Hand-over after my visit to the toy importer. They supply two large retail chains under several brand names and reopen prices every spring. They want a mini hexacopter: a small six-rotor, radio-controlled toy drone for indoor flying, age eight and up, no camera. Volume is 100,000 a year. Each brand gets its own colours, without new tools.

What they need:
- With propellers on, it must drop into their tray well, 120 mm round and 30 mm deep.
- Flying mass: 20 g is the aim, 25 g the limit, so that a hit does not hurt.
- It runs at 3.7 V and hovers for 0.13 h (just under 8 minutes) on a charge, drawing 4.5 W.
- Full thrust is at least 1.5 times its weight, to catch a fall.
- Children squeeze it. A thumb pressing 50 N on the middle of the top, or fingers doing the same from below, must not harm the battery or electronics.
- It survives falls of 1.5 m onto a hard floor.
- Toy safety to EN 71-1 and EN IEC 62115. The buyer's own checklist adds that the battery is out of reach without a tool, and that no rotor can start while charging.
- The pilot can see which end is the nose. A parent can change a broken propeller without tools and tell which one belongs where.
- It works with two things they already stock: a 2.4 GHz transmitter, and a USB charging lead with a two-pole JST PH plug, 2 mm pitch.

Price: US$6.50 ex works for the aircraft alone. They will ask for a few per cent off each year, so every extra piece or hand operation will be argued over.

On our side it is the usual toy firm: toolroom, moulding hall, printing and painting, hand assembly lines and a test room. Our regular suppliers do circuit boards, stampings, springs, turned parts, die castings, foam and card cutting, small motors, batteries, wire and fasteners.

---

**What the brief asks of each rotor and of the cell**

1. **Loads.** At the 25 g limit each rotor carries 25 / 6 = 4.2 g in the hover, and must reach 1.5 × 4.2 = 6.3 g. The cell must hold 4.5 W × 0.13 h = 0.59 Wh, which is 158 mAh at 3.7 V. I take a 170 mAh cell. Hand and floor, not thrust, size the body.

**Six rotors in a 120 mm circle**

2. **Ring and propeller.** Six rotors on a ring stand as far apart as the ring's radius. At 38 mm, propellers of 31 mm leave 7 mm between tips and span 2 × (38 + 15.5) = 107 mm. The largest that fit, with 3 mm between tips, are 38 mm across, on a 41 mm ring. They would lengthen every arm by 3 mm. For the same thrust, torque grows with diameter, so each motor's winding would carry 38 / 31 = 1.23 times the current and make 1.23² = 1.5 times the heat.

3. **Direct drive.** A gear adds a pinion, wheel, shaft and bearings six times over, which the price rules out. A 7 × 20 mm motor would stand 8 mm taller than a 12 mm one and bring the height to 31.2 mm, over the tray's 30. I choose coreless 6 × 12 mm motors with the propeller pressed on the 0.8 mm shaft.
   - Motor: 65,000 rpm free and 1.0 mN m stalled, so at 48,000 rpm it gives 1.0 × (1 − 48/65) = 0.26 mN m. The propeller takes about as much there.
   - On a sagging cell I estimate 43,000 rpm and 7.3 g each, against the 6.3 g needed.
   - Bearings: only those inside the motor, as the pull on its shaft is under 0.1 N.
   - Neighbours turn opposite ways, so the controller steers by speed alone, with no other moving parts in flight.

**A body that a child can squeeze**

4. **Two shells, not a board as frame.** A circuit board could carry the motors itself. Reaching radius 41 mm at 1.6 mm thick, it would weigh about 4.8 g against 1.4 g for a short 0.6 mm one. It would save a 4 g shell, but still need six motor holders and a closed battery box. Two mouldings do all of that, and each takes its own brand colour.

5. **PP, 0.7 mm above and 0.8 mm below.** The shells come to about 6.7 g. In ABS they would weigh 6.7 × 1.05 / 0.905 = 7.8 g, and the catches need more bend than I would ask of ABS. The soles and the floor under the cell are 1.05 mm, and the middle of the top panel is 0.85 mm.

6. **Closing.** Six catches at the arm tips hold the rim shut where a crash would open it. Each tongue is 0.7 mm thick and bends 0.32 mm over 2.8 mm: 1.5 × 0.7 × 0.32 / 2.8² = 4%, under the 6% I allow PP. A fingernail can free them, so six 1.4 × 6 mm screws from below keep the battery behind a tool. One stands in each arm, at radius 19.5 mm. Four would be two fewer to drive and save about 0.35 g, but the arms at 0 and 180° would have only their catches, and a child may pry there.

**Motors held without glue or screws**

7. **Foot and collar.** Each can stands on ledges in a foot of the lower shell, 3.2 mm above the ground. Beads on four ribs grip it with 0.1 mm of crush. A 6.1 mm collar in the upper shell centres its front, and a 30° cone over its rounded shoulder stops it rising. Windows in foot and collar let air reach the can.

**Protecting the cell**

8. **A closed pocket with a gap above.** The cell lies 2.3 mm above the ground, and the outside of its floor clears the table by 1.25 mm. Fingers pressing 50 N from below should lift that floor by about 1 mm (an estimate), so I leave 1.5 mm between cell and board. A 2 mm foam pad, squeezed to 1.5, stops the rattle. The 25C cell gives 0.17 × 25 = 4.2 A, against 6 × 0.5 = 3 A at full throttle.

**One board, few wires**

9. **Star board.** It lies at the joint between the shells, clamped at the six screws, with an arm toward each motor so that the leads stay short. At 1 mm thick it would weigh 0.9 g more than at 0.6. Two pins, outside the screws at 0 and 180° and at unequal radii, keep it from going in turned round.

10. **Leads.** Twelve motor leads and two cell leads are soldered. Seven plugs would add pieces and mass. The motor leads wind in the foot between radii 31.2 and 33.7 mm and never bend tighter than three diameters. The cell leads rise through a notch in the board. No lead crosses a moving joint. The aerial is a 31 mm wire, a quarter wave at 2.4 GHz.

11. **Charging.** The PH socket opens downward, flush with the keel. The slide switch closes the charging return only in its off position, so the rotors cannot start on charge.

**Propellers a parent can change**

12. **PA6, pressed on.** The bore is 0.75 mm and 2.9 mm deep. Two orange propellers mark the nose, and four are black. A small pip marks each anticlockwise blade and the underside of its arm. Most of the blade is about 0.64 mm at its thickest, so that it fills. A thinner one would give slightly more thrust.

**Making**

- Shells: injection moulded in steel tools that open straight. Windows, vents and catches form where the two halves shut on each other, on faces leaning 4° at the catches, so there are no slides.
- Propellers: injection moulded, one mould for each hand, serving both colours.
- Board: two-layer FR4, made and placed in panels.
- Pad: die cut from self-adhesive foam.
- Bought: motors (three of each direction), cell with protection board, switch, socket, aerial wire, screws.

**Assembly and service**

1. Lay the cell in the lower shell and stick the pad on it.
2. Lay the finished board on its pins, with the cell leads in the notch.
3. Push in the motors, leads toward the middle, anticlockwise ones at the pips.
4. Solder the motor leads from above, then the cell's, with the switch off.
5. Snap on the upper shell and drive the screws.
6. Bind, calibrate, check each direction, then press on the propellers.

To open it, pull the propellers, take out the screws and press back the six barbs. A new motor needs a soldering iron.

**Check against the brief**

- Tray: met, 107 of 120 mm across and 23.2 of 30 mm high.
- Mass: about 22.9 g by adding up the pieces. The 20 g aim is missed. The 25 g limit isn't shown yet: the 2.1 g left must cover the board's components and solder, which aren't among the pieces, so a finished board has to be weighed. Motors (8.4 g) and cell (4.3 g) are over half of it. Taking the missing 2.9 g out of the cell would cost more than half the flight time, so I keep the cell. The aim stays open: the importer must say whether this mass will do, or motors and shells must get lighter.
- 3.7 V: met, with one 3.7 V cell and 3.7 V motors.
- Hover power and time: to be tested. I estimate 1.2 to 1.3 A, which is 4.4 to 4.8 W. At 1.3 A, 0.17 / 1.3 = 0.13 h with the cell run flat, so there is no margin. Above 4.5 / 3.7 = 1.22 A the power is missed, and then the mass or the propeller's drag must come down before release.
- Thrust: to be tested; estimated 6 × 7.3 / 22.9 = 1.9 times the weight.
- 50 N on top: to be tested. As a flat plate clamped at 14.4 mm radius, the panel would sink about 2.4 mm. The board is 7.7 mm below it, but the aerial and the cell leads come within about 2 mm and may be touched. It may also pop inward. If the test shows harm, the panel must be stiffened, or the aerial and leads laid lower.
- 50 N from below: to be tested; 1.5 mm of gap against about 1 mm of movement. That squeezes the pad to 0.5 mm, and a swollen cell leaves less, so the force on the board has to be worked out; too much calls for a stiffer floor.
- Falls of 1.5 m: to be tested.
- Battery behind a tool: to be tested. With all six catches freed by a fingernail, each arm still has its screw, 26 mm in from the tip. The test must show that fingers cannot bend the tips far enough apart to reach the cell.
- No start on charge: met by the switch wiring.
- Other EN 71-1 and EN IEC 62115 clauses: to be tested.
- Nose and brand colours: met, by the orange pair and by changing the plastic's colour in the same moulds.
- Propeller change: to be tested. The bore stretches 0.05 / 0.75 = 7%, so hubs may crack or loosen; if they do, the bore must be resized. The pips show the right direction but do not prevent a mistake. The nose arms, on the charge socket's side, still need a mark of their own.
- Charging lead: the plug fits; its polarity and 5 V are to be tested. A 30 N push on the plug bends the board by an estimated 0.5 mm, so parts near the socket need care.
- Transmitter: to be tested.
- Price: not costed. The sum at 100,000 a year, and where the yearly cuts can come from, have to be worked out. Direct drive, slide-free moulds, shared propeller moulds and soldered leads serve it.

One blocked motor draws 1.95 A, too little to trip the cell's 8 A protection. The firmware must catch it from the sagging voltage, which is to be tested at low throttle too, where the sag is least. It isn't written yet; if the sag is too small to tell, the board needs a current sensor.

design.py (build123d, millimetres) builds the pieces and their assembly, and ends with product, the parts list, where each made piece names the folder of its shop programs. Its other words: bodies: what moves as one, the first standing still; joins: how the copies of a body hold; joints: a tree, each at 0 in the pose drawn; holds_by: the pair that keeps a setting, or hand, or load; stops: copies that meet at the end of a range; cables: drawn only; order: each copy with the way it comes from, and how far; show: about six seconds of the product at work; yearly: how many are made in a year; spec: the ratings, loads, sizes and flows of such a product; drives: what moves each axis; balances: it walks, flies, swims or balances.

FILE: design.py
"""Mini hexacopter: two snapped and screwed shells, six direct-drive rotors, a star-shaped flight board and one lithium cell."""

import math
from functools import cache

from build123d import *


# ---- Airframe. Arms count from 0, which lies along +x and carries rotor 1; the orange pair lies toward -y and is taken as the nose
ARMS = 6
PITCH = 360 / ARMS
MOTOR_R = 38
SEAM = 10.3  # height of the joint between the shells
SHELL_RESIN = "PP"
UPPER_WALL = 0.7
LOWER_WALL = 0.8
SOLE = 1.05  # flats that take a knock: the soles and the floor of the cell's pocket
DRAFT = 1
SHUT_OFF = 4  # lean of faces on which the halves of a mould shut
RIB = 0.7

# Half an arm, from the waist to the tip. A flank rises from the seam to the deck, and another falls to the keel.
STATIONS = [  # seam x, y; deck edge x, y, fullness of its flank; keel edge x, y, fullness
    (15.7, 9.1, 12.7, 7.3, 0.7, 12.7, 7.3, 0.7),
    (16.8, 7.9, 13.9, 5.8, 0.7, 13.8, 5.8, 0.7),
    (18.5, 6.9, 16.2, 4.4, 0.75, 15.9, 4.1, 0.7),
    (21.1, 5.6, 19.6, 2.9, 0.8, 19.4, 2.5, 0.7),
    (24.1, 4.4, 23.3, 1.9, 0.75, 23.3, 1.6, 0.7),
    (27.5, 3.7, 27.2, 1.6, 0.75, 27.3, 1.5, 0.7),
    (31.0, 3.9, 31.1, 2.2, 0.8, 31.1, 2.0, 0.7),
    (34.5, 4.6, 34.7, 3.6, 0.9, 34.7, 2.7, 0.65),
    (38.0, 5.0, 38.0, 4.2, 1.0, 37.8, 3.0, 0.6),
    (41.0, 4.6, 40.8, 3.8, 1.0, 39.9, 2.8, 0.5),
    (43.4, 3.3, 42.9, 2.7, 1.0, 41.4, 2.1, 0.4),
    (45.0, 1.6, 44.3, 1.3, 1.0, 42.3, 1.1, 0.35),
    (45.5, 0.0, 44.7, 0.0, 1.0, 42.6, 0.0, 0.35),
]
SNOUT = {9: (0.05, 0.05), 10: (0.25, 0.2), 11: (0.5, 0.3), 12: (0.7, 0)}  # station: x, y by which the foot swells under the seam, to carry the strap
SNOUT_FADE = (0, 0.75, 1.15, 1.15, 0.85, 0.55, 0.35, 0.2, 0.1, 0.05, 0, 0, 0)  # its share at even steps from the seam to the keel
SNOUT_INSIDE = (0, 0.1, 0.35, 0.3, 0.1, 0, 0)
DECK = [(0, 19), (8, 18.8), (14.5, 18.1), (19, 17.1), (23, 15.7), (27, 14.2), (31, 13.3), (36, 12.9)]  # radius, height; level beyond
KEEL = [(0, 4.3), (8, 4.3), (15, 4.4), (21, 4.8), (26, 4.6), (30, 3), (33, 1), (36, 0)]  # level beyond: the soles
REACH = 48  # of the deck and keel before the flanks trim them
FLANK_DRAFT = 2
SHOULDER = 14  # angle at which a flank runs into the deck or keel
OVERRUN = 0.1
POD_X = 33  # where an arm becomes its pod
INSET = {1: (0.25, 0.5), -1: (0.25, 0.6)}  # of a flank's inner edge at deck and keel, in walls: on the arm, on the pod

# ---- Motor: coreless 6 x 12, shaft 0.8
MOTOR_D = 6
MOTOR_L = 12
MOTOR_NOSE = 2.2
MOTOR_CAP = 0.4  # the rear cap lies this far inside the rim
SHAFT_D = 0.8
SHAFT_OUT = 5
MOTOR_TOP = 15.2
MOTOR_BOTTOM = MOTOR_TOP - MOTOR_L
MOTOR_PLAY = 0.1  # between the can and its collar
MOTOR_RPM = 65000  # free, at 3.7 V

# ---- Upper shell
PANEL_R = 14.4
PANEL_EDGE = 18.5
PANEL_TOP = 19.5
PANEL_WALL = 0.85  # in the middle, where a thumb presses
COLLAR_TOP = 16.7
COLLAR_D = 6.6  # at the top
COLLAR_TAPER = 10.5
COLLAR_BORE = MOTOR_D + MOTOR_PLAY  # takes the 6 mm motor can
COLLAR_SEAT = (14.9, 30)  # a cone holds the can down by its rounded shoulder: height where it starts, angle
COLLAR_HOLE = 1.6
NOTCHES = 4
NOTCH_R = 2.95  # at the top
NOTCH_W = 1.6  # of its floor, in which the window lies
NOTCH_FLARE = 52
COLLAR_BLEND = (0.5, 0.4)  # beside the notches, round the top
VENTS = 3
VENT_AT = (18.3, 3.9, 15.1)  # the innermost slot of a group: x, y of its upper end, height of its lower
VENT_STEP = 1.7
VENT_ROW = -17  # direction of the row
VENT_FALL = 0.45  # from one slot to the next
VENT_W = 0.9
SPINE = (16.5, 22, 14.8)  # rib through each screw boss: from, to, lower edge

# ---- Catch at each tip: the upper shell's round wall runs on as a tongue, which hooks under a strap of the lower
TIP_X = STATIONS[-1][0]
TAB_W = 3  # in the notch over the strap
TONGUE_W = 2.1  # behind the strap, which stays short so that it fills
SLOT_W = 2.7
STRAP_Z = 7.6
STRAP_TOP = 9.5
STRAP_LEAD = (0.05, 0.2)  # lead-in for the barb: depth, height
CATCH_PLAY = 0.06  # between tongue and strap
CATCH_LIFT = 0.1  # under the tab, over and under the barb
CATCH_SIDE = 0.15  # beside the tongue
BARB = 0.4  # a fingernail presses it back through the slot under the strap
BARB_LAND = 0.1
TAB_Z = STRAP_TOP + CATCH_LIFT
BARB_Z = STRAP_Z - CATCH_LIFT
TONGUE_END = BARB_Z - 0.65

# ---- Lower shell
FOOT_WINDOWS = [(90, 3.3, 5.2), (30, 4.4, 4.6)]  # angle to each side of the tip, radius of the sill's edge, height of the head
WINDOW_SILL = 1.2
WINDOW_W = 1.6
WINDOW_ARCH = 0.6
CRADLE_ANGLES = (60, 135, -135, -60)  # ribs that grip the motor can; its leads rise between the inner two
CRADLE_GRIP = 0.1  # the can crushes a bead on each rib by this much
CRADLE_TOP = 8.5
BEAD = (0.25, 0.5)  # height, width
LEDGE_R = 2.3
LED_R = 27.8
LED_SLOT = (2.6, 1.4)
MARK = (1, 0.25)  # pip under each anticlockwise arm and blade, by which motors and spare propellers are matched: width, height
MARK_R = 23.5
GUIDE = (16.5, 17.25, 1.6, 0.9)  # tab at each waist that keeps the shells flush: radii, width, height

# ---- Screws: one in each arm, thread-forming 1.4 x 6, from below
SCREW_ARMS = range(ARMS)
SCREW_R = 19.5
SCREW_D = 1.4
SCREW_L = 6
SCREW_HEAD = 2.7
SCREW_SEAT = SEAM - 0.9
PILOT_D = 1.1
PILOT_DEPTH = 5.1
SCREW_HOLE = 1.8
UPPER_BOSS = 2.8
HEAD_WELL = 2.9
LOWER_BOSS = 4.3

# ---- Cell 651723: it lies on the closed floor of its pocket, and a foam pad under the board holds it down
CELL = (23, 17, 6.5)
CELL_GUARD = 2.5  # protection board under tape, at the -x end
GUARD = (CELL_GUARD, CELL[1] - 1, CELL[2] - 1.5)
CELL_X = CELL_GUARD / 2
CELL_PLAY = 0.5  # all round
POCKET = (CELL[0] + CELL_GUARD + 2 * CELL_PLAY, CELL[1] + 2 * CELL_PLAY)
POCKET_CORNER = 1
CELL_GAP = 1.5  # to the board: the cell may swell and the belly may give without bending it
CELL_Z = SEAM - CELL_GAP - CELL[2]
PAD = (12, 9, 2)  # soft foam, squeezed by a quarter
PAD_CORNER = 1

# ---- Flight board
BOARD_T = 0.6
BOARD_TOP = SEAM + BOARD_T
BOARD_ARM = [(16.9, 2.85), (29.5, 2.35)]  # edge of an arm, from the root to the end
BOARD_CORNER = 1
LEAD_ARM = 3
LEAD_NOTCH = (14.3, -3.1)  # the waist before that arm is cut back to here, for the cell's leads
PIN_D = 1
PIN_HOLE = 1.3
PIN_RIB = 4
PINS = [(0, 25), (3, 23.5)]  # arm, radius: outside the screws, and unequal, so that the board fits one way only
MOTOR_LAND_R = 27.4  # two lands on each arm, to which the motor's leads are soldered
MOTOR_LAND = (2.2, 1.2)
MOTOR_LAND_PITCH = 1.6
CELL_WIRES = [((-15.2, 6), (-6.8, 5.4)), ((-15.2, 4.6), (-7.5, 2.4))]  # plus, minus: where it rises through the notch, and its land
CELL_LAND = (2.2, 1.6)  # on top, so that the board's underside is smooth over the pouch
CHARGE_Y = -12.7  # middle of the charge socket, JST PH: 2 pins at 2 mm, open downward, its mouth flush with the keel
CHARGE_SOCKET = (5.9, 4.5, 6)
CHARGE_PIN_Y = CHARGE_Y + 0.55
CHARGE_PLAY = 0.3  # round it in the keel
CHARGE_PITCH = 2
CHARGE_HOLE = 0.75
SWITCH_Y = 12.5
SWITCH = (8.5, 3.7, 3.5)
SWITCH_LEVER = (2, 1.5, 4)
SWITCH_TRAVEL = 2
SWITCH_PITCH = 2.5
SWITCH_HOLE = 0.9
AERIAL_AT = (11, -8.6)  # middle of its land
AERIAL_TURN = 60
AERIAL_D = 0.6
AERIAL_L = 31  # a quarter wave at 2.4 GHz
AERIAL_FOOT = 1.8
MOTOR_LEAD = 0.6
CELL_LEAD = 1.3  # AWG 24
LEAD_BEND = 3  # least radius, in diameters
MOTOR_SLACK = (31.2, 33.7)  # radii between which the motor leads wind

# ---- Propeller, measured from the underside of its hub
PROPELLER_RESIN = "PA6"  # stiff and tough in a thin blade
HUB_Z = COLLAR_TOP + 0.6
HUB_D = 2.9
HUB_H = 4.5
SPINNER_D = 2.2
SPINNER_TOP = 5.9
HUB_BLEND = 0.8
HUB_GRIP = 0.05
HUB_BORE = SHAFT_D - HUB_GRIP
HUB_DEPTH = MOTOR_TOP + SHAFT_OUT - HUB_Z  # the shaft stops on the bore's floor
BLADE_Z = 3.6
BLADE = [
    (0.7, 2.1, 27, 0.8),
    (2.5, 2.7, 26, 0.7),
    (5, 3.4, 21, 0.66),
    (7.5, 3.9, 17, 0.64),
    (10, 4.1, 15, 0.64),
    (12.3, 3.8, 13, 0.64),
    (14, 3, 12, 0.64),
    (15.1, 1.8, 11, 0.6),
    (15.5, 0.7, 11, 0.5),
]
CAMBER = 0.05  # of the width
TRAILING_EDGE = 0.3
BLADE_MARK = 2  # the station that carries the pip
CW, CCW = -1, 1
HANDS = [CW, CCW] * (ARMS // 2)
BLADE_ANGLES = [95, 157, 25, 104, 149, 43]

UP = (Align.CENTER, Align.CENTER, Align.MIN)
DOWN = (Align.CENTER, Align.CENTER, Align.MAX)


def lean(height, angle=DRAFT):
    return height * math.tan(math.radians(angle))


def on_arm(k, x=0, y=0, z=0):
    return Rot(0, 0, k * PITCH) * Pos(x, y, z)


def on_arms(shape, x=0):
    """A copy of its own on each arm."""
    return [shape.translate((x, 0, 0)).rotate(Axis.Z, k * PITCH, transform=True) for k in range(ARMS)]


def arms_of(hand):
    return [k for k in range(ARMS) if HANDS[k] == hand]


def at_screws(z=0, r=SCREW_R):
    return Locations(*[on_arm(k, r, 0, z) for k in SCREW_ARMS])


def at_pins(z=0):
    return Locations(*[on_arm(k, r, 0, z) for k, r in PINS])


# ---------------------------------------------------------------- Sculpted star of both shells
def crown_line(points, side, wall):
    """The curve that is turned about z for the deck or the keel, or the one a wall inside it."""
    level = [(1, 0, 0), (1, 0, 0)]
    curve = Edge.make_spline([(r, 0, z) for r, z in points], level)
    if not wall:
        return curve
    return Edge.make_spline([curve @ (k / 24) + (curve % (k / 24)).cross(Vector(0, -side * wall, 0)) for k in range(25)], level)


def height(crown, point):
    r = math.hypot(point.X, point.Y)
    return (crown @ 1).Z if r >= (crown @ 1).X else crown.intersect(Plane.YZ.offset(r)).vertex().Z


def star(half):
    """The closed line round all six arms, from its points between a waist and a tip."""
    half = [Vector(math.hypot(half[0].X, half[0].Y), 0, half[0].Z).rotate(Axis.Z, PITCH / 2), *half[1:]]
    points = [Vector(p.X, -p.Y, p.Z) for p in half] + half[-2::-1]
    ways = [Vector(0, (half[1] - half[0]).length).rotate(Axis.Z, turn * PITCH / 2) for turn in (-1, 1)]
    arm = Edge.make_spline(points, ways, parameters=list(range(len(points))), scale=False)
    return Wire([arm.rotate(Axis.Z, k * PITCH) for k in range(ARMS)])


def bezier(a, b, c, d, t):
    return a * (1 - t) ** 3 + b * (3 * t * (1 - t) ** 2) + c * (3 * t * t * (1 - t)) + d * t**3


@cache
def hull(side, inside=False):
    """The solid above (1) or below (-1) the seam: lofted flanks, trimmed by the deck or keel. With inside: the room in it."""
    wall = inside * (UPPER_WALL if side > 0 else LOWER_WALL)
    crown = crown_line(DECK if side > 0 else KEEL, side, wall)
    seam = star([Vector(s[0], s[1], SEAM) for s in STATIONS]).edges().sort_by(Axis.X)[-1].geom_adaptor()
    flanks = []
    for k, station in enumerate(STATIONS):
        x, y, full = station[2:5] if side > 0 else station[5:8]
        inward = Vector(seam.DN(2 * len(STATIONS) - 2 - k, 1)).normalized().rotate(Axis.Z, 90) * wall
        foot, end = Vector(station[0], station[1], SEAM) + inward, Vector(x, y) + inward * INSET[side][x > POD_X]
        end.Z = height(crown, end) + side * OVERRUN
        run = Vector(end.X - foot.X, end.Y - foot.Y)
        corner = foot + run.normalized() * lean(abs(end.Z - SEAM), FLANK_DRAFT)
        corner.Z = side * (min(side * height(crown, corner), side * end.Z) - lean(run.length, SHOULDER))
        flanks.append((foot, foot + (corner - foot) * full, end + (corner - end) * full, end))
    shares = [0] * len(SNOUT_INSIDE) if side > 0 else SNOUT_INSIDE if inside else SNOUT_FADE
    swell = [Vector(SNOUT.get(k, (0, 0))) for k in range(len(STATIONS))]
    lines = [star([bezier(*flank, k / (len(shares) - 1)) + out * share for flank, out in zip(flanks, swell)]) for k, share in enumerate(shares)]
    lid = star([Vector(flank[-1].X, flank[-1].Y, SEAM + side * 15) for flank in flanks])
    faces = [Face(lines[0]), *Shell.make_loft(lines).faces(), *Shell.make_loft([lines[-1], lid], ruled=True).faces(), Face(lid)]
    middle, rim, back = crown @ 0, crown @ 1, SEAM - side * 2
    closing = Wire.make_polygon([rim, (REACH, 0, rim.Z), (REACH, 0, back), (0, 0, back), middle], close=False)
    turned = Solid.revolve(Face(Wire([crown, *closing.edges()])), 360, Axis.Z).rotate(Axis.Z, PITCH / 2)
    return (Solid(Shell(faces)).fix() & turned).solid()


def catch_wedge(play, shoulder, low):
    """Takes in a catch: the tab from the seam down to its shoulder, and the tongue down to low. Their sides lean in."""
    with BuildPart() as wedge:
        for width, end in ((TAB_W, shoulder), (TONGUE_W, low)):
            with BuildSketch(Plane.XY.offset(SEAM)):
                with Locations((TIP_X, 0)):
                    Rectangle(width + 2, width + 2 * play)
            extrude(amount=end - SEAM, taper=SHUT_OFF)
    return wedge.part


def tip_loft(*levels, inside=False):
    """The round end of an arm as it lies at the seam, outside or inside its wall, lofted through levels of (shift along the arm, height)."""
    rim = hull(1, inside).faces().sort_by(Axis.Z)[0]
    end = (rim & Pos(TIP_X, 0, SEAM) * Rectangle(7, 12)).face().outer_wire()
    return Solid.make_loft([Pos(shift, 0, z - SEAM) * end for shift, z in levels], ruled=True)


def pip():
    """The mark of the anticlockwise hand: a low cone that hangs from z = 0."""
    width, tall = MARK
    with BuildPart() as mark:
        with Locations((0, 0, -tall)):
            Cone(width / 2 - tall / 2, width / 2 + tall / 4, 1.5 * tall, align=UP)
    return mark.part


# ---------------------------------------------------------------- Upper shell
def panel(wall=0.0, middle=0.0):
    """The raised round panel, or the hollow under it."""
    r, edge, top = PANEL_R - wall / 2, PANEL_EDGE - wall, PANEL_TOP - middle
    with BuildPart() as dome:
        with BuildSketch(Plane.XZ.rotated((0, 0, PITCH / 4))) as section:
            with BuildLine():
                TangentArc((0, top), (r - 0.1, edge), tangent=(1, 0))
                Polyline((r - 0.1, edge), (r + 0.4, edge - 1), (0, edge - 1), (0, top))
            make_face()
            fillet(section.vertices().sort_by(Axis.Y)[-2], 0.6)
        revolve(axis=Axis.Z)
    return dome.part


def notch_floor(z):
    return NOTCH_R + lean(COLLAR_TOP - z, SHUT_OFF)


def collar_outline(z):
    """A circle with four shallow notches, on whose floors the windows lie."""
    r, half, deep = COLLAR_D / 2 + lean(COLLAR_TOP - z, COLLAR_TAPER), NOTCH_W / 2 + lean(COLLAR_TOP - z), 1.4
    with BuildSketch() as outline:
        Circle(r)
        with PolarLocations(notch_floor(z), NOTCHES, 45):
            Polygon((0, half), (0, -half), (deep, -half - lean(deep, NOTCH_FLARE)), (deep, half + lean(deep, NOTCH_FLARE)), align=None, mode=Mode.SUBTRACT)
        fillet(outline.vertices().sort_by_distance((0, 0, 0))[-2 * NOTCHES:], COLLAR_BLEND[0])
    return outline.face().outer_wire()


def collar():
    """Tapered turret over a motor, rounded at the top."""
    base, blend = DECK[-1][1] - UPPER_WALL / 2, COLLAR_BLEND[1]
    shoulder = collar_outline(COLLAR_TOP - blend)
    turns = [math.radians(angle) for angle in (0, 30, 55, 80)]
    rounds = [Pos(0, 0, COLLAR_TOP - blend + blend * math.sin(t) / math.sin(turns[-1])) * shoulder.scale(1 - blend * (1 - math.cos(t)) / NOTCH_R, about=(0, 0, 0)) for t in turns]
    with BuildPart() as cage:
        add(Solid.make_loft([Pos(0, 0, base) * collar_outline(base), rounds[0]], ruled=True))
        add(Solid.make_loft(rounds))
    return cage.part


def motor_seat():
    """The hollow in a collar: a lead-in, the bore, the cone over the can's shoulder, and four keys that open the windows."""
    r, ceiling, mouth = COLLAR_BORE / 2, COLLAR_TOP - UPPER_WALL, DECK[-1][1] - UPPER_WALL
    start, angle = COLLAR_SEAT
    head, foot = ceiling - 0.1, mouth - 0.2
    with BuildPart() as seat:
        with BuildSketch(Plane.XZ):
            Polygon((0, foot), (r + 0.45, foot), (r + lean(start - mouth - 0.2), mouth + 0.2), (r, start), (r - lean(ceiling - start, angle), ceiling),
                    (COLLAR_HOLE / 2, ceiling), (COLLAR_HOLE / 2, COLLAR_TOP), (0, COLLAR_TOP), align=None)
        revolve(axis=Axis.Z)
        for turn in (45, -45):
            for z in (foot, head):
                with BuildSketch(Plane.XY.offset(z).rotated((0, 0, turn))):
                    Rectangle(2 * notch_floor(z), NOTCH_W + 2 * lean(COLLAR_TOP - z))
            loft(ruled=True)
    return seat.part


def vents():
    """Three round-ended slots in the flank on each side of a ridge."""
    with BuildPart() as slot:
        with BuildSketch():
            Rectangle(VENT_W, 3, align=(Align.CENTER, Align.MIN))
        extrude(amount=3.5, taper=-2 * DRAFT)
        fillet(slot.edges().filter_by(lambda e: e.center().Z < 3), VENT_W * 0.45)
    with BuildPart() as slots:
        with Locations(Location(VENT_AT, VENT_ROW)), Locations(*[(k * VENT_STEP, 0, -k * VENT_FALL) for k in range(VENTS)]):
            add(slot.part)
        mirror(about=Plane.XZ)
    return slots.part


@cache
def upper_skin():
    """The outside, less all that the cavity of the mould forms."""
    cage, dome, slots = collar(), panel(), vents()
    with BuildPart() as skin:
        add(hull(1))
        add(dome)
        with PolarLocations(0, ARMS):
            add(slots, mode=Mode.SUBTRACT)
        add(on_arms(cage, MOTOR_R))
    return skin.part


@cache
def upper_room():
    """All that the core of the mould fills."""
    hollow, seat = panel(UPPER_WALL, PANEL_WALL), motor_seat()
    with BuildPart() as room:
        add(hull(1, inside=True))
        add(hollow)
        with BuildSketch(Plane.XY.offset(PANEL_TOP)):  # spine ribs
            with at_screws(r=(SPINE[0] + SPINE[1]) / 2):
                Rectangle(SPINE[1] - SPINE[0], RIB + lean(PANEL_TOP - SPINE[2]))
        extrude(amount=SPINE[2] - PANEL_TOP, taper=DRAFT / 2, mode=Mode.SUBTRACT)
        tall = PANEL_TOP - BOARD_TOP
        with at_screws(BOARD_TOP):  # screw bosses, which press on the board
            Cone(UPPER_BOSS / 2, UPPER_BOSS / 2 + lean(tall), tall, align=UP, mode=Mode.SUBTRACT)
            Cylinder(PILOT_D / 2, PILOT_DEPTH, align=UP)
            Cone(PILOT_D / 2 + 0.3, PILOT_D / 2, 0.3, align=UP)
        add(on_arms(seat, MOTOR_R))
    return room.part


def tongue_face(z):
    """How far the tongue leans out below the seam."""
    return lean(SEAM - z, DRAFT / 2)


@cache
def tongue():
    """The wall of the tip runs on below the seam; its barb has a ramp below and a square face above."""
    blade = tip_loft((0, SEAM), (tongue_face(BARB_Z), BARB_Z))
    barb = tip_loft((BARB, BARB_Z), (BARB, BARB_Z - BARB_LAND), (-0.1, TONGUE_END))
    back = tip_loft((0, SEAM), (tongue_face(TONGUE_END), TONGUE_END), inside=True)
    wedge = catch_wedge(0, TAB_Z, TONGUE_END)
    with BuildPart() as hook:
        add(blade)
        add(barb)
        add(wedge, mode=Mode.INTERSECT)
        add(back, mode=Mode.SUBTRACT)
    return hook.part


@cache
def make_upper_shell():
    skin, room, hook = upper_skin(), upper_room(), tongue()
    with BuildPart() as shell:
        add(skin)
        add(room, mode=Mode.SUBTRACT)
        add(on_arms(hook))
    return shell.part


# ---------------------------------------------------------------- Lower shell
def cell_pocket(wall=0.0, floor=0.0):
    """The hollow for the cell, or with wall the bulge round it."""
    with BuildPart() as pocket:
        with BuildSketch(Plane.XY.offset(CELL_Z - floor)):
            RectangleRounded(POCKET[0] + 2 * wall, POCKET[1] + 2 * wall, POCKET_CORNER + wall)
        extrude(amount=4.5 + floor, taper=-2 * DRAFT)
        fillet(pocket.edges().group_by(Axis.Z)[0], 0.4 + wall)
    return pocket.part


def foot_windows(inside):
    """Four arched windows in a foot: the cavity's steel rises outside them, and the core's comes down to their sills."""
    with BuildPart() as cuts:
        for angle, edge, head in FOOT_WINDOWS:
            for side in (1, -1):
                if inside:
                    with BuildSketch(Plane.XY.offset(WINDOW_SILL).rotated((0, 0, side * angle))):
                        with Locations((edge - 0.7, 0)):
                            Rectangle(1.6, WINDOW_W + 0.1)
                    with BuildSketch(Plane.XY.offset(head).rotated((0, 0, side * angle))):
                        with Locations((edge - 0.7, 0)):
                            Rectangle(1.6 + 2 * lean(head - WINDOW_SILL, SHUT_OFF), WINDOW_W + 0.2)
                    loft(ruled=True)
                    continue
                with BuildSketch(Plane.XY.offset(head).rotated((0, 0, side * angle))):
                    with Locations((edge + 1.5, 0)):
                        Rectangle(3, WINDOW_W)
                extrude(amount=-head - 1, taper=-DRAFT * 0.6)
                fillet(cuts.edges(Select.LAST).group_by(Axis.Z)[-1].sort_by(SortBy.LENGTH)[-2:], WINDOW_ARCH)
    return cuts.part


def strap_face(z):
    """How far the strap's inner face lies outside the seam's line."""
    return tongue_face(STRAP_Z) + CATCH_PLAY + lean(z - STRAP_Z, DRAFT / 2 if z > STRAP_Z else SHUT_OFF)


def catch_slot():
    """The thin slot under a strap, open downward."""
    low, shift = 4, strap_face(TONGUE_END - CATCH_LIFT) - 0.03
    wall = tip_loft((shift - lean(STRAP_Z - low), low), (shift, STRAP_Z))
    with BuildPart() as slot:
        with Locations((TIP_X, 0, low)):
            Box(3, SLOT_W, STRAP_Z - low, align=UP)
        add(wall, mode=Mode.SUBTRACT)
    return slot.part


def catch_mouth():
    """The room for a tongue behind its strap, and the notch over the strap."""
    sill, knee = TONGUE_END - CATCH_LIFT, STRAP_TOP - STRAP_LEAD[1]
    room = tip_loft(*[(strap_face(z), z) for z in (sill, STRAP_Z, knee)], (strap_face(knee) + 2 * STRAP_LEAD[0], STRAP_TOP + STRAP_LEAD[1]))
    wedge = catch_wedge(CATCH_SIDE, STRAP_TOP, sill)
    with BuildPart() as mouth:
        add(room)
        with Locations((TIP_X, 0, STRAP_TOP)):
            Box(6, 6, SEAM - STRAP_TOP, align=UP)
        add(wedge, mode=Mode.INTERSECT)
    return mouth.part


def cradle():
    """Ribs round a motor, each with a ledge under the can's rim, a crush bead that grips it, and a lead-in."""
    crest, top = MOTOR_D / 2 - CRADLE_GRIP, CRADLE_TOP
    face = crest + BEAD[0]
    outline = [(LEDGE_R - lean(MOTOR_BOTTOM), 0), (7, 0), (7, top), (face + 0.3, top), (face, top - 0.6),
               (face - lean(top - MOTOR_BOTTOM), MOTOR_BOTTOM), (LEDGE_R, MOTOR_BOTTOM)]
    sides = [Wire.make_polygon([(r, side * (RIB / 2 + lean(top - z, DRAFT * 0.6)), z) for r, z in outline]) for side in (1, -1)]
    with BuildPart() as rib:
        add(Solid.make_loft(sides, ruled=True))
        for z, shift in ((MOTOR_BOTTOM - 0.2, 0), (top - 1.4, 0), (top - 0.7, BEAD[0] + 0.05)):
            with BuildSketch(Plane.XY.offset(z)):
                Polygon((crest + shift, 0), (face + shift + 0.05, -BEAD[1] / 2), (face + shift + 0.05, BEAD[1] / 2), align=None)
        loft(ruled=True)
    with BuildPart() as ribs:
        with Locations(*[Rot(0, 0, angle) for angle in CRADLE_ANGLES]):
            add(rib.part)
    return ribs.part


@cache
def lower_skin():
    """The outside, less all that the cavity of the mould forms."""
    bulge, windows, slot, mark = cell_pocket(LOWER_WALL, SOLE), foot_windows(False), catch_slot(), pip()
    keel = height(crown_line(KEEL, -1, 0), Vector(MARK_R, 0))
    with BuildPart() as skin:
        add(hull(-1))
        add(bulge)
        add(on_arms(slot), mode=Mode.SUBTRACT)
        with Locations(*[on_arm(k, MARK_R, 0, keel) for k in arms_of(CCW)]):
            add(mark)
        with PolarLocations(MOTOR_R, ARMS):
            add(windows, mode=Mode.SUBTRACT)
        with at_screws(SCREW_SEAT):  # wells for the screw heads
            Cone(HEAD_WELL / 2 + lean(SCREW_SEAT), HEAD_WELL / 2, SCREW_SEAT, align=DOWN, mode=Mode.SUBTRACT)
        with BuildSketch(Plane.XY.offset(7.5)):  # openings for the LEDs, the switch and the charge socket
            with PolarLocations(LED_R, ARMS):
                SlotOverall(*LED_SLOT)
            with Locations((0, SWITCH_Y)):
                RectangleRounded(SWITCH_LEVER[0] + SWITCH_TRAVEL + 1, SWITCH_LEVER[1] + 1, 0.5)
            with Locations((0, CHARGE_Y)):
                RectangleRounded(CHARGE_SOCKET[0] + 2 * CHARGE_PLAY, CHARGE_SOCKET[1] + 2 * CHARGE_PLAY, CHARGE_PLAY)
        extrude(amount=-6, taper=-DRAFT, mode=Mode.SUBTRACT)
    return skin.part


@cache
def lower_room():
    """All that the core of the mould fills."""
    hollow, ribs, sills, mouth = cell_pocket(), cradle(), foot_windows(True), catch_mouth()
    with BuildPart() as room:
        add(hull(-1, inside=True))
        split(bisect_by=Plane.XY.offset(SOLE))
        add(hollow)
        with PolarLocations(MOTOR_R, ARMS):
            add(ribs, mode=Mode.SUBTRACT)
            add(sills)
        add(on_arms(mouth))
        with BuildSketch(Plane.XY.offset(SEAM)):  # in two arms, the board also lies on a short rib with a pin, outside the screw
            with at_pins():
                Rectangle(RIB, PIN_RIB)
                Circle(PIN_D / 2 + 0.1)
        extrude(amount=-7, taper=-DRAFT * 0.6, mode=Mode.SUBTRACT)
        with BuildSketch(Plane.XY.offset(SEAM)):  # bosses, on which the board lies, and the roots of the guides
            with at_screws():
                Circle(LOWER_BOSS / 2)
            with PolarLocations(GUIDE[0] + 1, ARMS, PITCH / 2):
                Rectangle(2, GUIDE[2])
        extrude(amount=-7, taper=-DRAFT, mode=Mode.SUBTRACT)
        with at_screws(SCREW_SEAT):
            Cylinder(SCREW_HOLE / 2, SEAM - SCREW_SEAT, align=UP)
    return room.part


def locators():
    """What stands above the seam: two pins for the board and six guides for the upper shell."""
    with BuildPart() as proud:
        with at_pins(SEAM):
            Cylinder(PIN_D / 2, BOARD_T, align=UP)
            with Locations((0, 0, BOARD_T)):
                Cone(PIN_D / 2, PIN_D / 2 - 0.2, 0.4, align=UP)
        for k in range(ARMS):
            with BuildSketch(Plane.XZ.rotated((0, 0, (k + 0.5) * PITCH))):
                Polygon((GUIDE[0], SEAM), (GUIDE[1], SEAM), (GUIDE[1], SEAM + GUIDE[3] - 0.4), (GUIDE[1] - 0.3, SEAM + GUIDE[3]), (GUIDE[0], SEAM + GUIDE[3]), align=None)
            extrude(amount=GUIDE[2] / 2, both=True)
    return proud.part


@cache
def make_lower_shell():
    skin, room, proud = lower_skin(), lower_room(), locators()
    with BuildPart() as shell:
        add(skin)
        add(room, mode=Mode.SUBTRACT)
        add(proud)
    return shell.part


# ---------------------------------------------------------------- Propellers
def camber_line(width, angle, across):
    """Height of a blade's middle line; across runs from -1 at the trailing edge to 1 at the leading edge."""
    return BLADE_Z + lean(across * width / 2, angle) + CAMBER * width * (1 - across**2)


def blade(hand):
    """A twisted aerofoil along +x: a round nose, thickest a third of the way back, tapering to a narrow land."""
    sections = []
    for r, width, angle, thickness in BLADE:
        points, land = [], TRAILING_EDGE / math.cos(math.radians(angle + 12))
        for k in range(-10, 11):
            root = k / 10  # square root of the way from nose to tail, on the lower face and then the upper
            half = 1.3 * (thickness - land) * (1 - root**2) * root + land / 2 * math.tanh(4 * root)
            across = 1 - 2 * root**2
            points.append((r, hand * across * width / 2, camber_line(width, angle, across) + half))
        face = Edge.make_spline(points, parameters=list(range(len(points))))
        sections.append(Wire([face, Edge.make_line(points[-1], points[0])]))
    return Solid.make_loft(sections)


def hub():
    r, nose = HUB_D / 2, SPINNER_D / 2
    with BuildPart() as body:
        with BuildSketch(Plane.XZ.rotated((0, 0, 90))) as section:
            with BuildLine():
                Polyline((0, SPINNER_TOP), (0, 0), (r - lean(2.7), 0), (r, 2.7), (r - lean(HUB_H - 2.7, DRAFT / 2), HUB_H), (nose, SPINNER_TOP - nose + 0.2))
                TangentArc((0, SPINNER_TOP), (nose, SPINNER_TOP - nose + 0.2), tangent=(1, 0))
            make_face()
            fillet(section.vertices().filter_by(lambda v: HUB_H - 0.1 < v.Y < SPINNER_TOP - 0.1), HUB_BLEND)
        revolve(axis=Axis.Z)
    return body.part


@cache
def propeller(hand):
    boss, wing, mark = hub(), blade(hand), pip()
    r, width, angle, thickness = BLADE[BLADE_MARK]
    with BuildPart() as prop:
        add(boss)
        with PolarLocations(0, 2):
            add(wing)
            if hand == CCW:
                with Locations(Location((r, 0, camber_line(width, angle, 0) - thickness / 2), (angle, 0, 0))):
                    add(mark)
        Cylinder(HUB_BORE / 2, HUB_DEPTH, align=UP, mode=Mode.SUBTRACT)
        Cone(HUB_BORE / 2 + 0.2, HUB_BORE / 2, 0.3, align=UP, mode=Mode.SUBTRACT)
    return prop.part


def make_propeller_cw():
    return propeller(CW)


def make_propeller_ccw():
    return propeller(CCW)


# ---------------------------------------------------------------- Board and pad
def make_flight_board():
    arm = [(x, -y) for x, y in BOARD_ARM] + BOARD_ARM[::-1]
    corners = [Vector(p).rotate(Axis.Z, k * PITCH) for k in range(ARMS) for p in ([LEAD_NOTCH, *arm[1:]] if k == LEAD_ARM else arm)]
    with BuildPart() as board:
        with BuildSketch() as outline:
            Polygon(*corners, align=None)
            fillet(outline.vertices(), BOARD_CORNER)
            with at_screws():
                Circle(SCREW_HOLE / 2, mode=Mode.SUBTRACT)
            with at_pins():
                Circle(PIN_HOLE / 2, mode=Mode.SUBTRACT)
            with Locations((0, SWITCH_Y)), GridLocations(SWITCH_PITCH, 0, 3, 1):
                Circle(SWITCH_HOLE / 2, mode=Mode.SUBTRACT)
            with Locations((0, CHARGE_PIN_Y)), GridLocations(CHARGE_PITCH, 0, 2, 1):
                Circle(CHARGE_HOLE / 2, mode=Mode.SUBTRACT)
        extrude(amount=BOARD_T)
    return board.part


def make_cell_pad():
    with BuildPart() as pad:
        with BuildSketch():
            RectangleRounded(PAD[0], PAD[1], PAD_CORNER)
        extrude(amount=PAD[2])
    return pad.part


# ---------------------------------------------------------------- Bought parts
def make_motor_can():
    with BuildPart() as can:
        Cylinder(MOTOR_D / 2, MOTOR_L, align=DOWN)
        fillet(can.edges().group_by(Axis.Z)[-1], 0.4)  # drawn can: rounded at the front, rolled over the plastic cap at the rear
        with Locations((0, 0, 0.2)):
            Cylinder(MOTOR_NOSE / 2, 0.6)  # front bush
        with Locations((0, 0, -MOTOR_L)):
            Cylinder(MOTOR_D / 2 - 0.5, 2 * MOTOR_CAP, mode=Mode.SUBTRACT)
        with PolarLocations(MOTOR_D * 0.3, 3, 90):
            Hole(0.35, 0.6)  # vent dimples
        with Locations((0, 0, 0.5)):
            Hole(SHAFT_D / 2 + 0.03, MOTOR_L - 1.5)
    return can.part


def make_motor_shaft():
    with BuildPart() as shaft:
        with Locations((0, 0, SHAFT_OUT)):
            Cylinder(SHAFT_D / 2, SHAFT_OUT + MOTOR_L - 3, align=DOWN)
        chamfer(shaft.edges().group_by(Axis.Z)[-1], 0.1)
    return shaft.part


def make_cell():
    with BuildPart() as cell:
        Box(*CELL, align=UP)
        fillet(cell.edges().filter_by(Axis.X), 1.6)
        fillet(cell.faces().sort_by(Axis.X)[-1].edges(), 0.7)
    return cell.part


def make_cell_guard():
    with BuildPart() as guard:
        with Locations((-(CELL[0] + CELL_GUARD) / 2, 0, CELL[2] / 2)):
            Box(*GUARD)
        fillet(guard.faces().sort_by(Axis.X)[0].edges(), 0.5)
    return guard.part


def make_charge_socket():
    length, width, tall = CHARGE_SOCKET
    with BuildPart() as socket:
        Box(length, width, tall, align=UP)
        with Locations((0, 0, 1.2)):
            Box(length - 1.1, width - 1.1, tall, align=UP, mode=Mode.SUBTRACT)
            with Locations((0, -width / 2, 1)):  # keyway
                Box(1.2, width, tall, align=UP, mode=Mode.SUBTRACT)
        with Locations((0, CHARGE_Y - CHARGE_PIN_Y, -BOARD_T - 1.4)), GridLocations(CHARGE_PITCH, 0, 2, 1):
            Box(0.5, 0.5, 7, align=UP)
    return socket.part


def make_switch_body():
    length, width, tall = SWITCH
    with BuildPart() as body:
        Box(length - 0.4, width - 0.4, tall, align=UP)
        with Locations((0, 0, 0.8)):  # steel frame folded round the base
            Box(length, width, tall - 0.8, align=UP)
        with Locations((0, 0, tall)):
            Box(SWITCH_LEVER[0] + SWITCH_TRAVEL + 0.2, SWITCH_LEVER[1] + 0.2, 2, mode=Mode.SUBTRACT)
        with Locations((0, 0, -1.2)), GridLocations(SWITCH_PITCH, 0, 3, 1):
            Box(0.6, 0.4, 4)
    return body.part


def make_switch_lever():
    with BuildPart() as lever:
        with Locations((-SWITCH_TRAVEL / 2, 0, SWITCH[2] - 0.95)):
            Box(SWITCH_LEVER[0], SWITCH_LEVER[1], SWITCH_LEVER[2] + 0.95, align=UP)
    return lever.part


def make_aerial():
    """A wire that lies on its land, rises from the board and curls under the panel."""
    heel, rise, bend, curl = 1.2, 2.6, 2, 10
    start, x = (-AERIAL_FOOT / 2, 0, AERIAL_D / 2), AERIAL_FOOT / 2 + heel
    with BuildPart() as wire:
        with BuildLine() as path:
            foot = Line(start, (AERIAL_FOOT / 2, 0, AERIAL_D / 2))
            ankle = TangentArc(foot @ 1, (x, 0, AERIAL_D / 2 + heel), tangent=(1, 0, 0))
            leg = Line(ankle @ 1, (x, 0, rise))
            knee = TangentArc(leg @ 1, (x - bend, 0, rise + bend), tangent=(0, 0, 1))
            JernArc(knee @ 1, knee % 1, curl, -math.degrees((AERIAL_L - ankle.length - leg.length - knee.length) / curl))
        with BuildSketch(Plane(start, z_dir=(1, 0, 0))):
            Circle(AERIAL_D / 2)
        sweep(path=path.wire())
    return wire.part


def make_screw():
    with BuildPart() as screw:
        Cylinder(SCREW_HEAD / 2, 1.1, align=UP)
        fillet(screw.edges().group_by(Axis.Z)[-1], 0.5)
        Cylinder(SCREW_D / 2, SCREW_L - 1.1, align=DOWN)
        with Locations((0, 0, -SCREW_L)):
            Cone(0.15, SCREW_D / 2, 1.1, align=UP)
        with Locations((0, 0, 1.1)), PolarLocations(0, 2, angular_range=180):  # cross recess
            Box(1.4, 0.35, 0.7, align=DOWN, mode=Mode.SUBTRACT)
    return screw.part


if __name__ == "__main__":
    arms = range(ARMS)
    can, shaft, screw = make_motor_can(), make_motor_shaft(), make_screw()
    clockwise, anticlockwise = make_propeller_cw(), make_propeller_ccw()
    rotor = [on_arm(k, MOTOR_R, 0, HUB_Z) * Rot(0, 0, BLADE_ANGLES[k] - k * PITCH) for k in arms]
    under_board = Rot(180, 0, 0)
    assembly = Compound(children=[
        Location() * make_lower_shell(),  # Lower shell-1
        Location() * make_upper_shell(),  # Upper shell-1
        Pos(CELL_X, 0, CELL_Z + CELL[2]) * make_cell_pad(),  # Cell pad-1
        Pos(CELL_X, 0, CELL_Z) * make_cell(),  # Cell-1
        Pos(CELL_X, 0, CELL_Z) * make_cell_guard(),  # Cell protection-1
        Pos(0, 0, SEAM) * make_flight_board(),  # Flight board-1
        Pos(0, SWITCH_Y, SEAM) * under_board * make_switch_body(),  # Switch body-1
        Pos(0, SWITCH_Y, SEAM) * under_board * make_switch_lever(),  # Switch lever-1
        Pos(0, CHARGE_Y, SEAM) * under_board * make_charge_socket(),  # Charge socket-1
        Pos(*AERIAL_AT, BOARD_TOP) * Rot(0, 0, AERIAL_TURN) * make_aerial(),  # Aerial-1
        *[on_arm(k, MOTOR_R, 0, MOTOR_TOP) * can for k in arms_of(CW)],  # Motor can CW
        *[on_arm(k, MOTOR_R, 0, MOTOR_TOP) * shaft for k in arms_of(CW)],  # Motor shaft CW
        *[on_arm(k, MOTOR_R, 0, MOTOR_TOP) * can for k in arms_of(CCW)],  # Motor can CCW
        *[on_arm(k, MOTOR_R, 0, MOTOR_TOP) * shaft for k in arms_of(CCW)],  # Motor shaft CCW
        *[on_arm(k, SCREW_R, 0, SCREW_SEAT) * under_board * screw for k in SCREW_ARMS],  # Shell screw
        *[rotor[k] * clockwise for k in (0, 2)],  # Black propeller CW
        *[rotor[k] * anticlockwise for k in (1, 3)],  # Black propeller CCW
        rotor[4] * clockwise,  # Orange propeller CW-1
        rotor[5] * anticlockwise,  # Orange propeller CCW-1
    ])


# ---------------------------------------------------------------- Product
def spot(k, x, y, z):
    return list(on_arm(k, x, y, z).position)


def each(name, count):
    return [f"{name}-{k + 1}" for k in range(count)]


def motor_lead(k, side):
    """From the motor's rear cap under its rim, up the foot in a slack S, and over the end of the board to its land."""
    y, level, turn = side * MOTOR_LAND_PITCH / 2, BOARD_TOP + MOTOR_LEAD / 2, LEAD_BEND * MOTOR_LEAD + 0.1
    cap, (inner, outer) = MOTOR_BOTTOM + MOTOR_CAP, MOTOR_SLACK
    way = [
        ((MOTOR_R + 0.5, y, cap), (0, 0, -1)),
        ((MOTOR_R + 0.5 - turn, y, cap - turn), (-1, 0, 0)),
        ((inner, y, level - 3 * turn), (0, 0, 1)),
        (((inner + outer) / 2, y, level - 2 * turn), (0.9, 0, 0.45)),
        ((outer, y, level - turn), (0, 0, 1)),
        ((outer - turn, y, level), (-1, 0, 0)),
        ((MOTOR_LAND_R, y, level), (-1, 0, 0)),
    ]
    colour = LEAD_COLOURS[HANDS[k]][side > 0]
    return {"d": MOTOR_LEAD, "finish": f"{colour} plastic", "through": [["airframe", spot(k, *at), spot(k, *heading)] for at, heading in way]}


def cell_lead(riser, land, colour):
    """From the cell's protection board up through the notch in the flight board, and in an arch down to its land, where its tinned end is bent flat."""
    turn, x = LEAD_BEND * CELL_LEAD + 0.2, CELL_X - (CELL[0] + CELL_GUARD) / 2
    across = math.acos(1 - (x - riser[0]) / turn)
    span = Vector(land) - Vector(riser)
    way = [
        ([x, riser[1], BOARD_TOP - turn * math.sin(across)], [-math.sin(across), 0, math.cos(across)]),
        ([*riser, BOARD_TOP], [0, 0, 1]),
        (list(Vector(*riser, BOARD_TOP + span.length / 2) + span / 2), list(span.normalized())),
        ([*land, BOARD_TOP], [0, 0, -1]),
    ]
    return {"d": CELL_LEAD, "finish": f"{colour} plastic", "through": [["airframe", *step] for step in way]}


# A motor is built for one direction, which its leads tell: plus, minus
HAND_NAMES = {CW: "CW", CCW: "CCW"}
LEAD_COLOURS = {CW: ("red", "blue"), CCW: ("white", "black")}
MOTORS = {hand: f"coreless motor 6 x 12 {HAND_NAMES[hand]}, {' and '.join(colours)} leads, shaft 0.8 x 5, 3.7 V, {MOTOR_RPM} rpm, 1.9 ohm" for hand, colours in LEAD_COLOURS.items()}
CANS, SHAFTS = ([f"{part} {HAND_NAMES[hand]}-{k // 2 + 1}" for k, hand in enumerate(HANDS)] for part in ("Motor can", "Motor shaft"))
# The protection board also opens on a full or flat cell, and when its own thermistor is hot; only two leads leave it
BATTERY = "lithium polymer pouch cell 651723, 3.7 V, 170 mAh, 25C, 50C in bursts, with 8 A protection board and thermistor, AWG 24 leads"
POWER_SWITCH = "slide switch SPDT, 8.5 x 3.7, 2 mm travel, lever 4"
PROPELLERS = ["Black propeller CW-1", "Black propeller CCW-1", "Black propeller CW-2", "Black propeller CCW-2", "Orange propeller CW-1", "Orange propeller CCW-1"]
ROTORS = [f"rotor {k + 1}" for k in range(ARMS)]
FROM_ABOVE, FROM_BELOW = {"from": [0, 0, 1], "travel": 25}, {"from": [0, 0, -1], "travel": 20}

product = {
    "name": "Mini hexacopter",
    "yearly": 100000,
    "pieces": {
        "Lower shell": {"folder": "lower_shell", "material": SHELL_RESIN, "finish": "white plastic"},
        "Upper shell": {"folder": "upper_shell", "material": SHELL_RESIN, "finish": "#62bb38 plastic"},
        "Black propeller CW": {"folder": "propeller_cw", "material": PROPELLER_RESIN, "finish": "black plastic"},
        "Black propeller CCW": {"folder": "propeller_ccw", "material": PROPELLER_RESIN, "finish": "black plastic"},
        "Orange propeller CW": {"folder": "propeller_cw", "material": PROPELLER_RESIN, "finish": "#e67300 plastic"},
        "Orange propeller CCW": {"folder": "propeller_ccw", "material": PROPELLER_RESIN, "finish": "#e67300 plastic"},
        "Flight board": {"folder": "flight_board", "material": "FR4", "finish": "green"},
        "Cell pad": {"folder": "cell_pad", "material": "foam", "finish": "black foam"},
        **{f"Motor can {name}": {"bought": MOTORS[hand], "material": "steel, nickel plated", "finish": "nickel", "grams": 1.33} for hand, name in HAND_NAMES.items()},
        **{f"Motor shaft {name}": {"bought": MOTORS[hand], "material": "stainless steel", "finish": "steel", "grams": 0.072} for hand, name in HAND_NAMES.items()},
        "Cell": {"bought": BATTERY, "material": "foil pouch, lithium polymer", "finish": "silver foil", "grams": 4.0},
        "Cell protection": {"bought": BATTERY, "material": "circuit board under polyimide tape", "finish": "yellow tape", "grams": 0.3},
        "Switch body": {"bought": POWER_SWITCH, "material": "zinc steel", "finish": "zinc steel", "grams": 0.24},
        "Switch lever": {"bought": POWER_SWITCH, "material": "pom", "finish": "black plastic", "grams": 0.04},
        "Charge socket": {"bought": "board socket JST PH, 2 pins, 2 mm pitch, upright, 2 A", "material": "PA66, tinned brass", "finish": "white plastic", "grams": 0.12},
        "Aerial": {"bought": "aerial wire 0.6 x 31, insulated, 2.4 GHz", "material": "copper wire in pvc", "finish": "grey plastic", "grams": 0.03},
        "Shell screw": {"bought": f"TAPPING {SCREW_D}x{SCREW_L}"},
    },
    "bodies": {
        "airframe": ["Lower shell-1"],
        "switch": ["Switch lever-1"],
        **{rotor: [shaft, prop] for rotor, shaft, prop in zip(ROTORS, SHAFTS, PROPELLERS)},
    },
    "joins": [
        ["Upper shell-1", "Lower shell-1", "snap"],
        ["Cell pad-1", "Cell-1", "glue"],  # self-adhesive on that face only
        *[[part, "Flight board-1", "solder"] for part in ("Switch body-1", "Charge socket-1", "Aerial-1")],
        *[[can, "Lower shell-1", "press"] for can in CANS],
        *[[prop, shaft, "press"] for prop, shaft in zip(PROPELLERS, SHAFTS)],
    ],
    "joints": [
        *[{"name": rotor, "type": "hinge", "on": "airframe", "moves": rotor, "at": spot(k, MOTOR_R, 0, MOTOR_TOP), "axis": [0, 0, HANDS[k]]} for k, rotor in enumerate(ROTORS)],
        {"name": "power", "type": "slide", "on": "airframe", "moves": "switch", "at": [0, SWITCH_Y, SEAM - SWITCH[2]], "axis": [1, 0, 0],
         "range": [0, SWITCH_TRAVEL], "holds_by": ["Switch lever-1", "Switch body-1"]},
    ],
    "stops": [{"joint": "power", "at": end, "between": ["Switch lever-1", "Switch body-1"]} for end in (0, SWITCH_TRAVEL)],
    # Direct drive, without brake or encoder: the gyro closes the loop. Speed is the free speed, peak the stall (1.95 A).
    # Full throttle on the cell, which sags: 43000 rpm, 0.22 mN m, 0.4 A, 7.3 g of thrust each (at a full 3.7 V 48000 rpm, 0.5 A, 9 g).
    # Hover: 31000 rpm, 0.11 mN m, 0.2 A. All estimated
    "drives": [{"joint": rotor, "by": [can, shaft], "rated": 0.00025, "peak": 0.001, "speed": MOTOR_RPM * 6, "brake": False}
               for rotor, can, shaft in zip(ROTORS, CANS, SHAFTS)],
    "balances": True,
    # Rails: VBAT 3.7 V from the cell by its two leads to J7; it reaches only the main transistor Q8 (20 A) and the charger.
    #        VSW, behind Q8, for motors, LEDs and regulator: 1.2 A in the hover, 3.1 A at full throttle; the cell bears 4.2 A for good (25C).
    #        With 0.2 ohm in cell, leads and Q8, a full cell gives 5.9 A for 30 ms when a fall is caught, and 8.1 A into six blocked motors;
    #        so every start passes the protection (8 A), which opens before the cell's burst rating (8.5 A).
    #        +3V0 from the regulator U4, 30 mA, for U1 to U3.
    # Motors 1 to 6: 0.5 A each, 1.95 A blocked, by two leads to the lands M1 to M6, switched low-side by Q1 to Q6 (5.7 A), freewheel diodes D1 to D6.
    # Sensors: gyro and accelerometer U2, by I2C to the controller U1; the cell's voltage by R14 and R15.
    # Radio U3 by SPI, its aerial on J9. Arm LEDs D7 to D12 by Q7, which flashes them until it is bound and when the cell is nearly flat.
    # U1 stops all rotors when the cell sags further than the throttle accounts for, as it does with a blocked motor.
    # That, binding, stabilising and the cut-out on a lost signal are the firmware of U1, which is not written here
    # Stop: SW1 turns Q8 off, which takes the supply from all six motors and from U1.
    # Charging: the USB lead that comes with the toy brings 5 V to J8, and U5 charges the cell to 4.2 V at 0.15 A.
    #           SW1 closes the lead's return only in the off position, so that no rotor starts while the cell charges.
    "cables": [*[motor_lead(k, side) for k in range(ARMS) for side in (-1, 1)], *[cell_lead(*wire, colour) for wire, colour in zip(CELL_WIRES, ("red", "black"))]],
    "order": [
        {"put": ["Lower shell-1"]},
        {"put": ["Cell-1", "Cell protection-1"], **FROM_ABOVE},
        {"put": ["Cell pad-1"], **FROM_ABOVE},
        {"group": "electronics", "steps": [
            {"put": ["Flight board-1"]},
            {"put": ["Switch body-1", "Switch lever-1"], **FROM_BELOW},
            {"put": ["Charge socket-1"], **FROM_BELOW},
            {"put": ["Aerial-1"], **FROM_ABOVE},
        ]},
        {"put": ["@electronics"], **FROM_ABOVE},  # the cell's leads lie over the rim, in the board's notch
        # Each motor goes in with its leads toward the middle; then they are soldered from above, and the cell's last
        *[{"put": [can, shaft], **FROM_ABOVE} for can, shaft in zip(CANS, SHAFTS)],
        {"put": ["Upper shell-1"], **FROM_ABOVE},
        {"put": each("Shell screw", len(SCREW_ARMS)), **FROM_BELOW},
        {"put": PROPELLERS, **FROM_ABOVE},
    ],
    "show": [
        {"move": {"power": SWITCH_TRAVEL}, "seconds": 0.5},
        {"light": True, "seconds": 0.5},
        {"move": {rotor: 360 for rotor in ROTORS}, "seconds": 1.2},  # spin up
        {"move": {rotor: 1800 for rotor in ROTORS}, "seconds": 1.6, "steady": True},  # climb
        {"move": {rotor: 2880 + 360 * hand for rotor, hand in zip(ROTORS, HANDS)}, "seconds": 1.2, "steady": True},  # yaw
        {"move": {rotor: 3600 + 360 * hand for rotor, hand in zip(ROTORS, HANDS)}, "seconds": 1.2},  # land
    ],
    "spec": {"grams": 20, "volts": 3.7, "watts": 4.5, "run_hours": 0.13,
             "loads": [{"on": "Upper shell-1", "newtons": 50, "way": [0, 0, -1], "at": [0, 0, PANEL_TOP]}]},
}
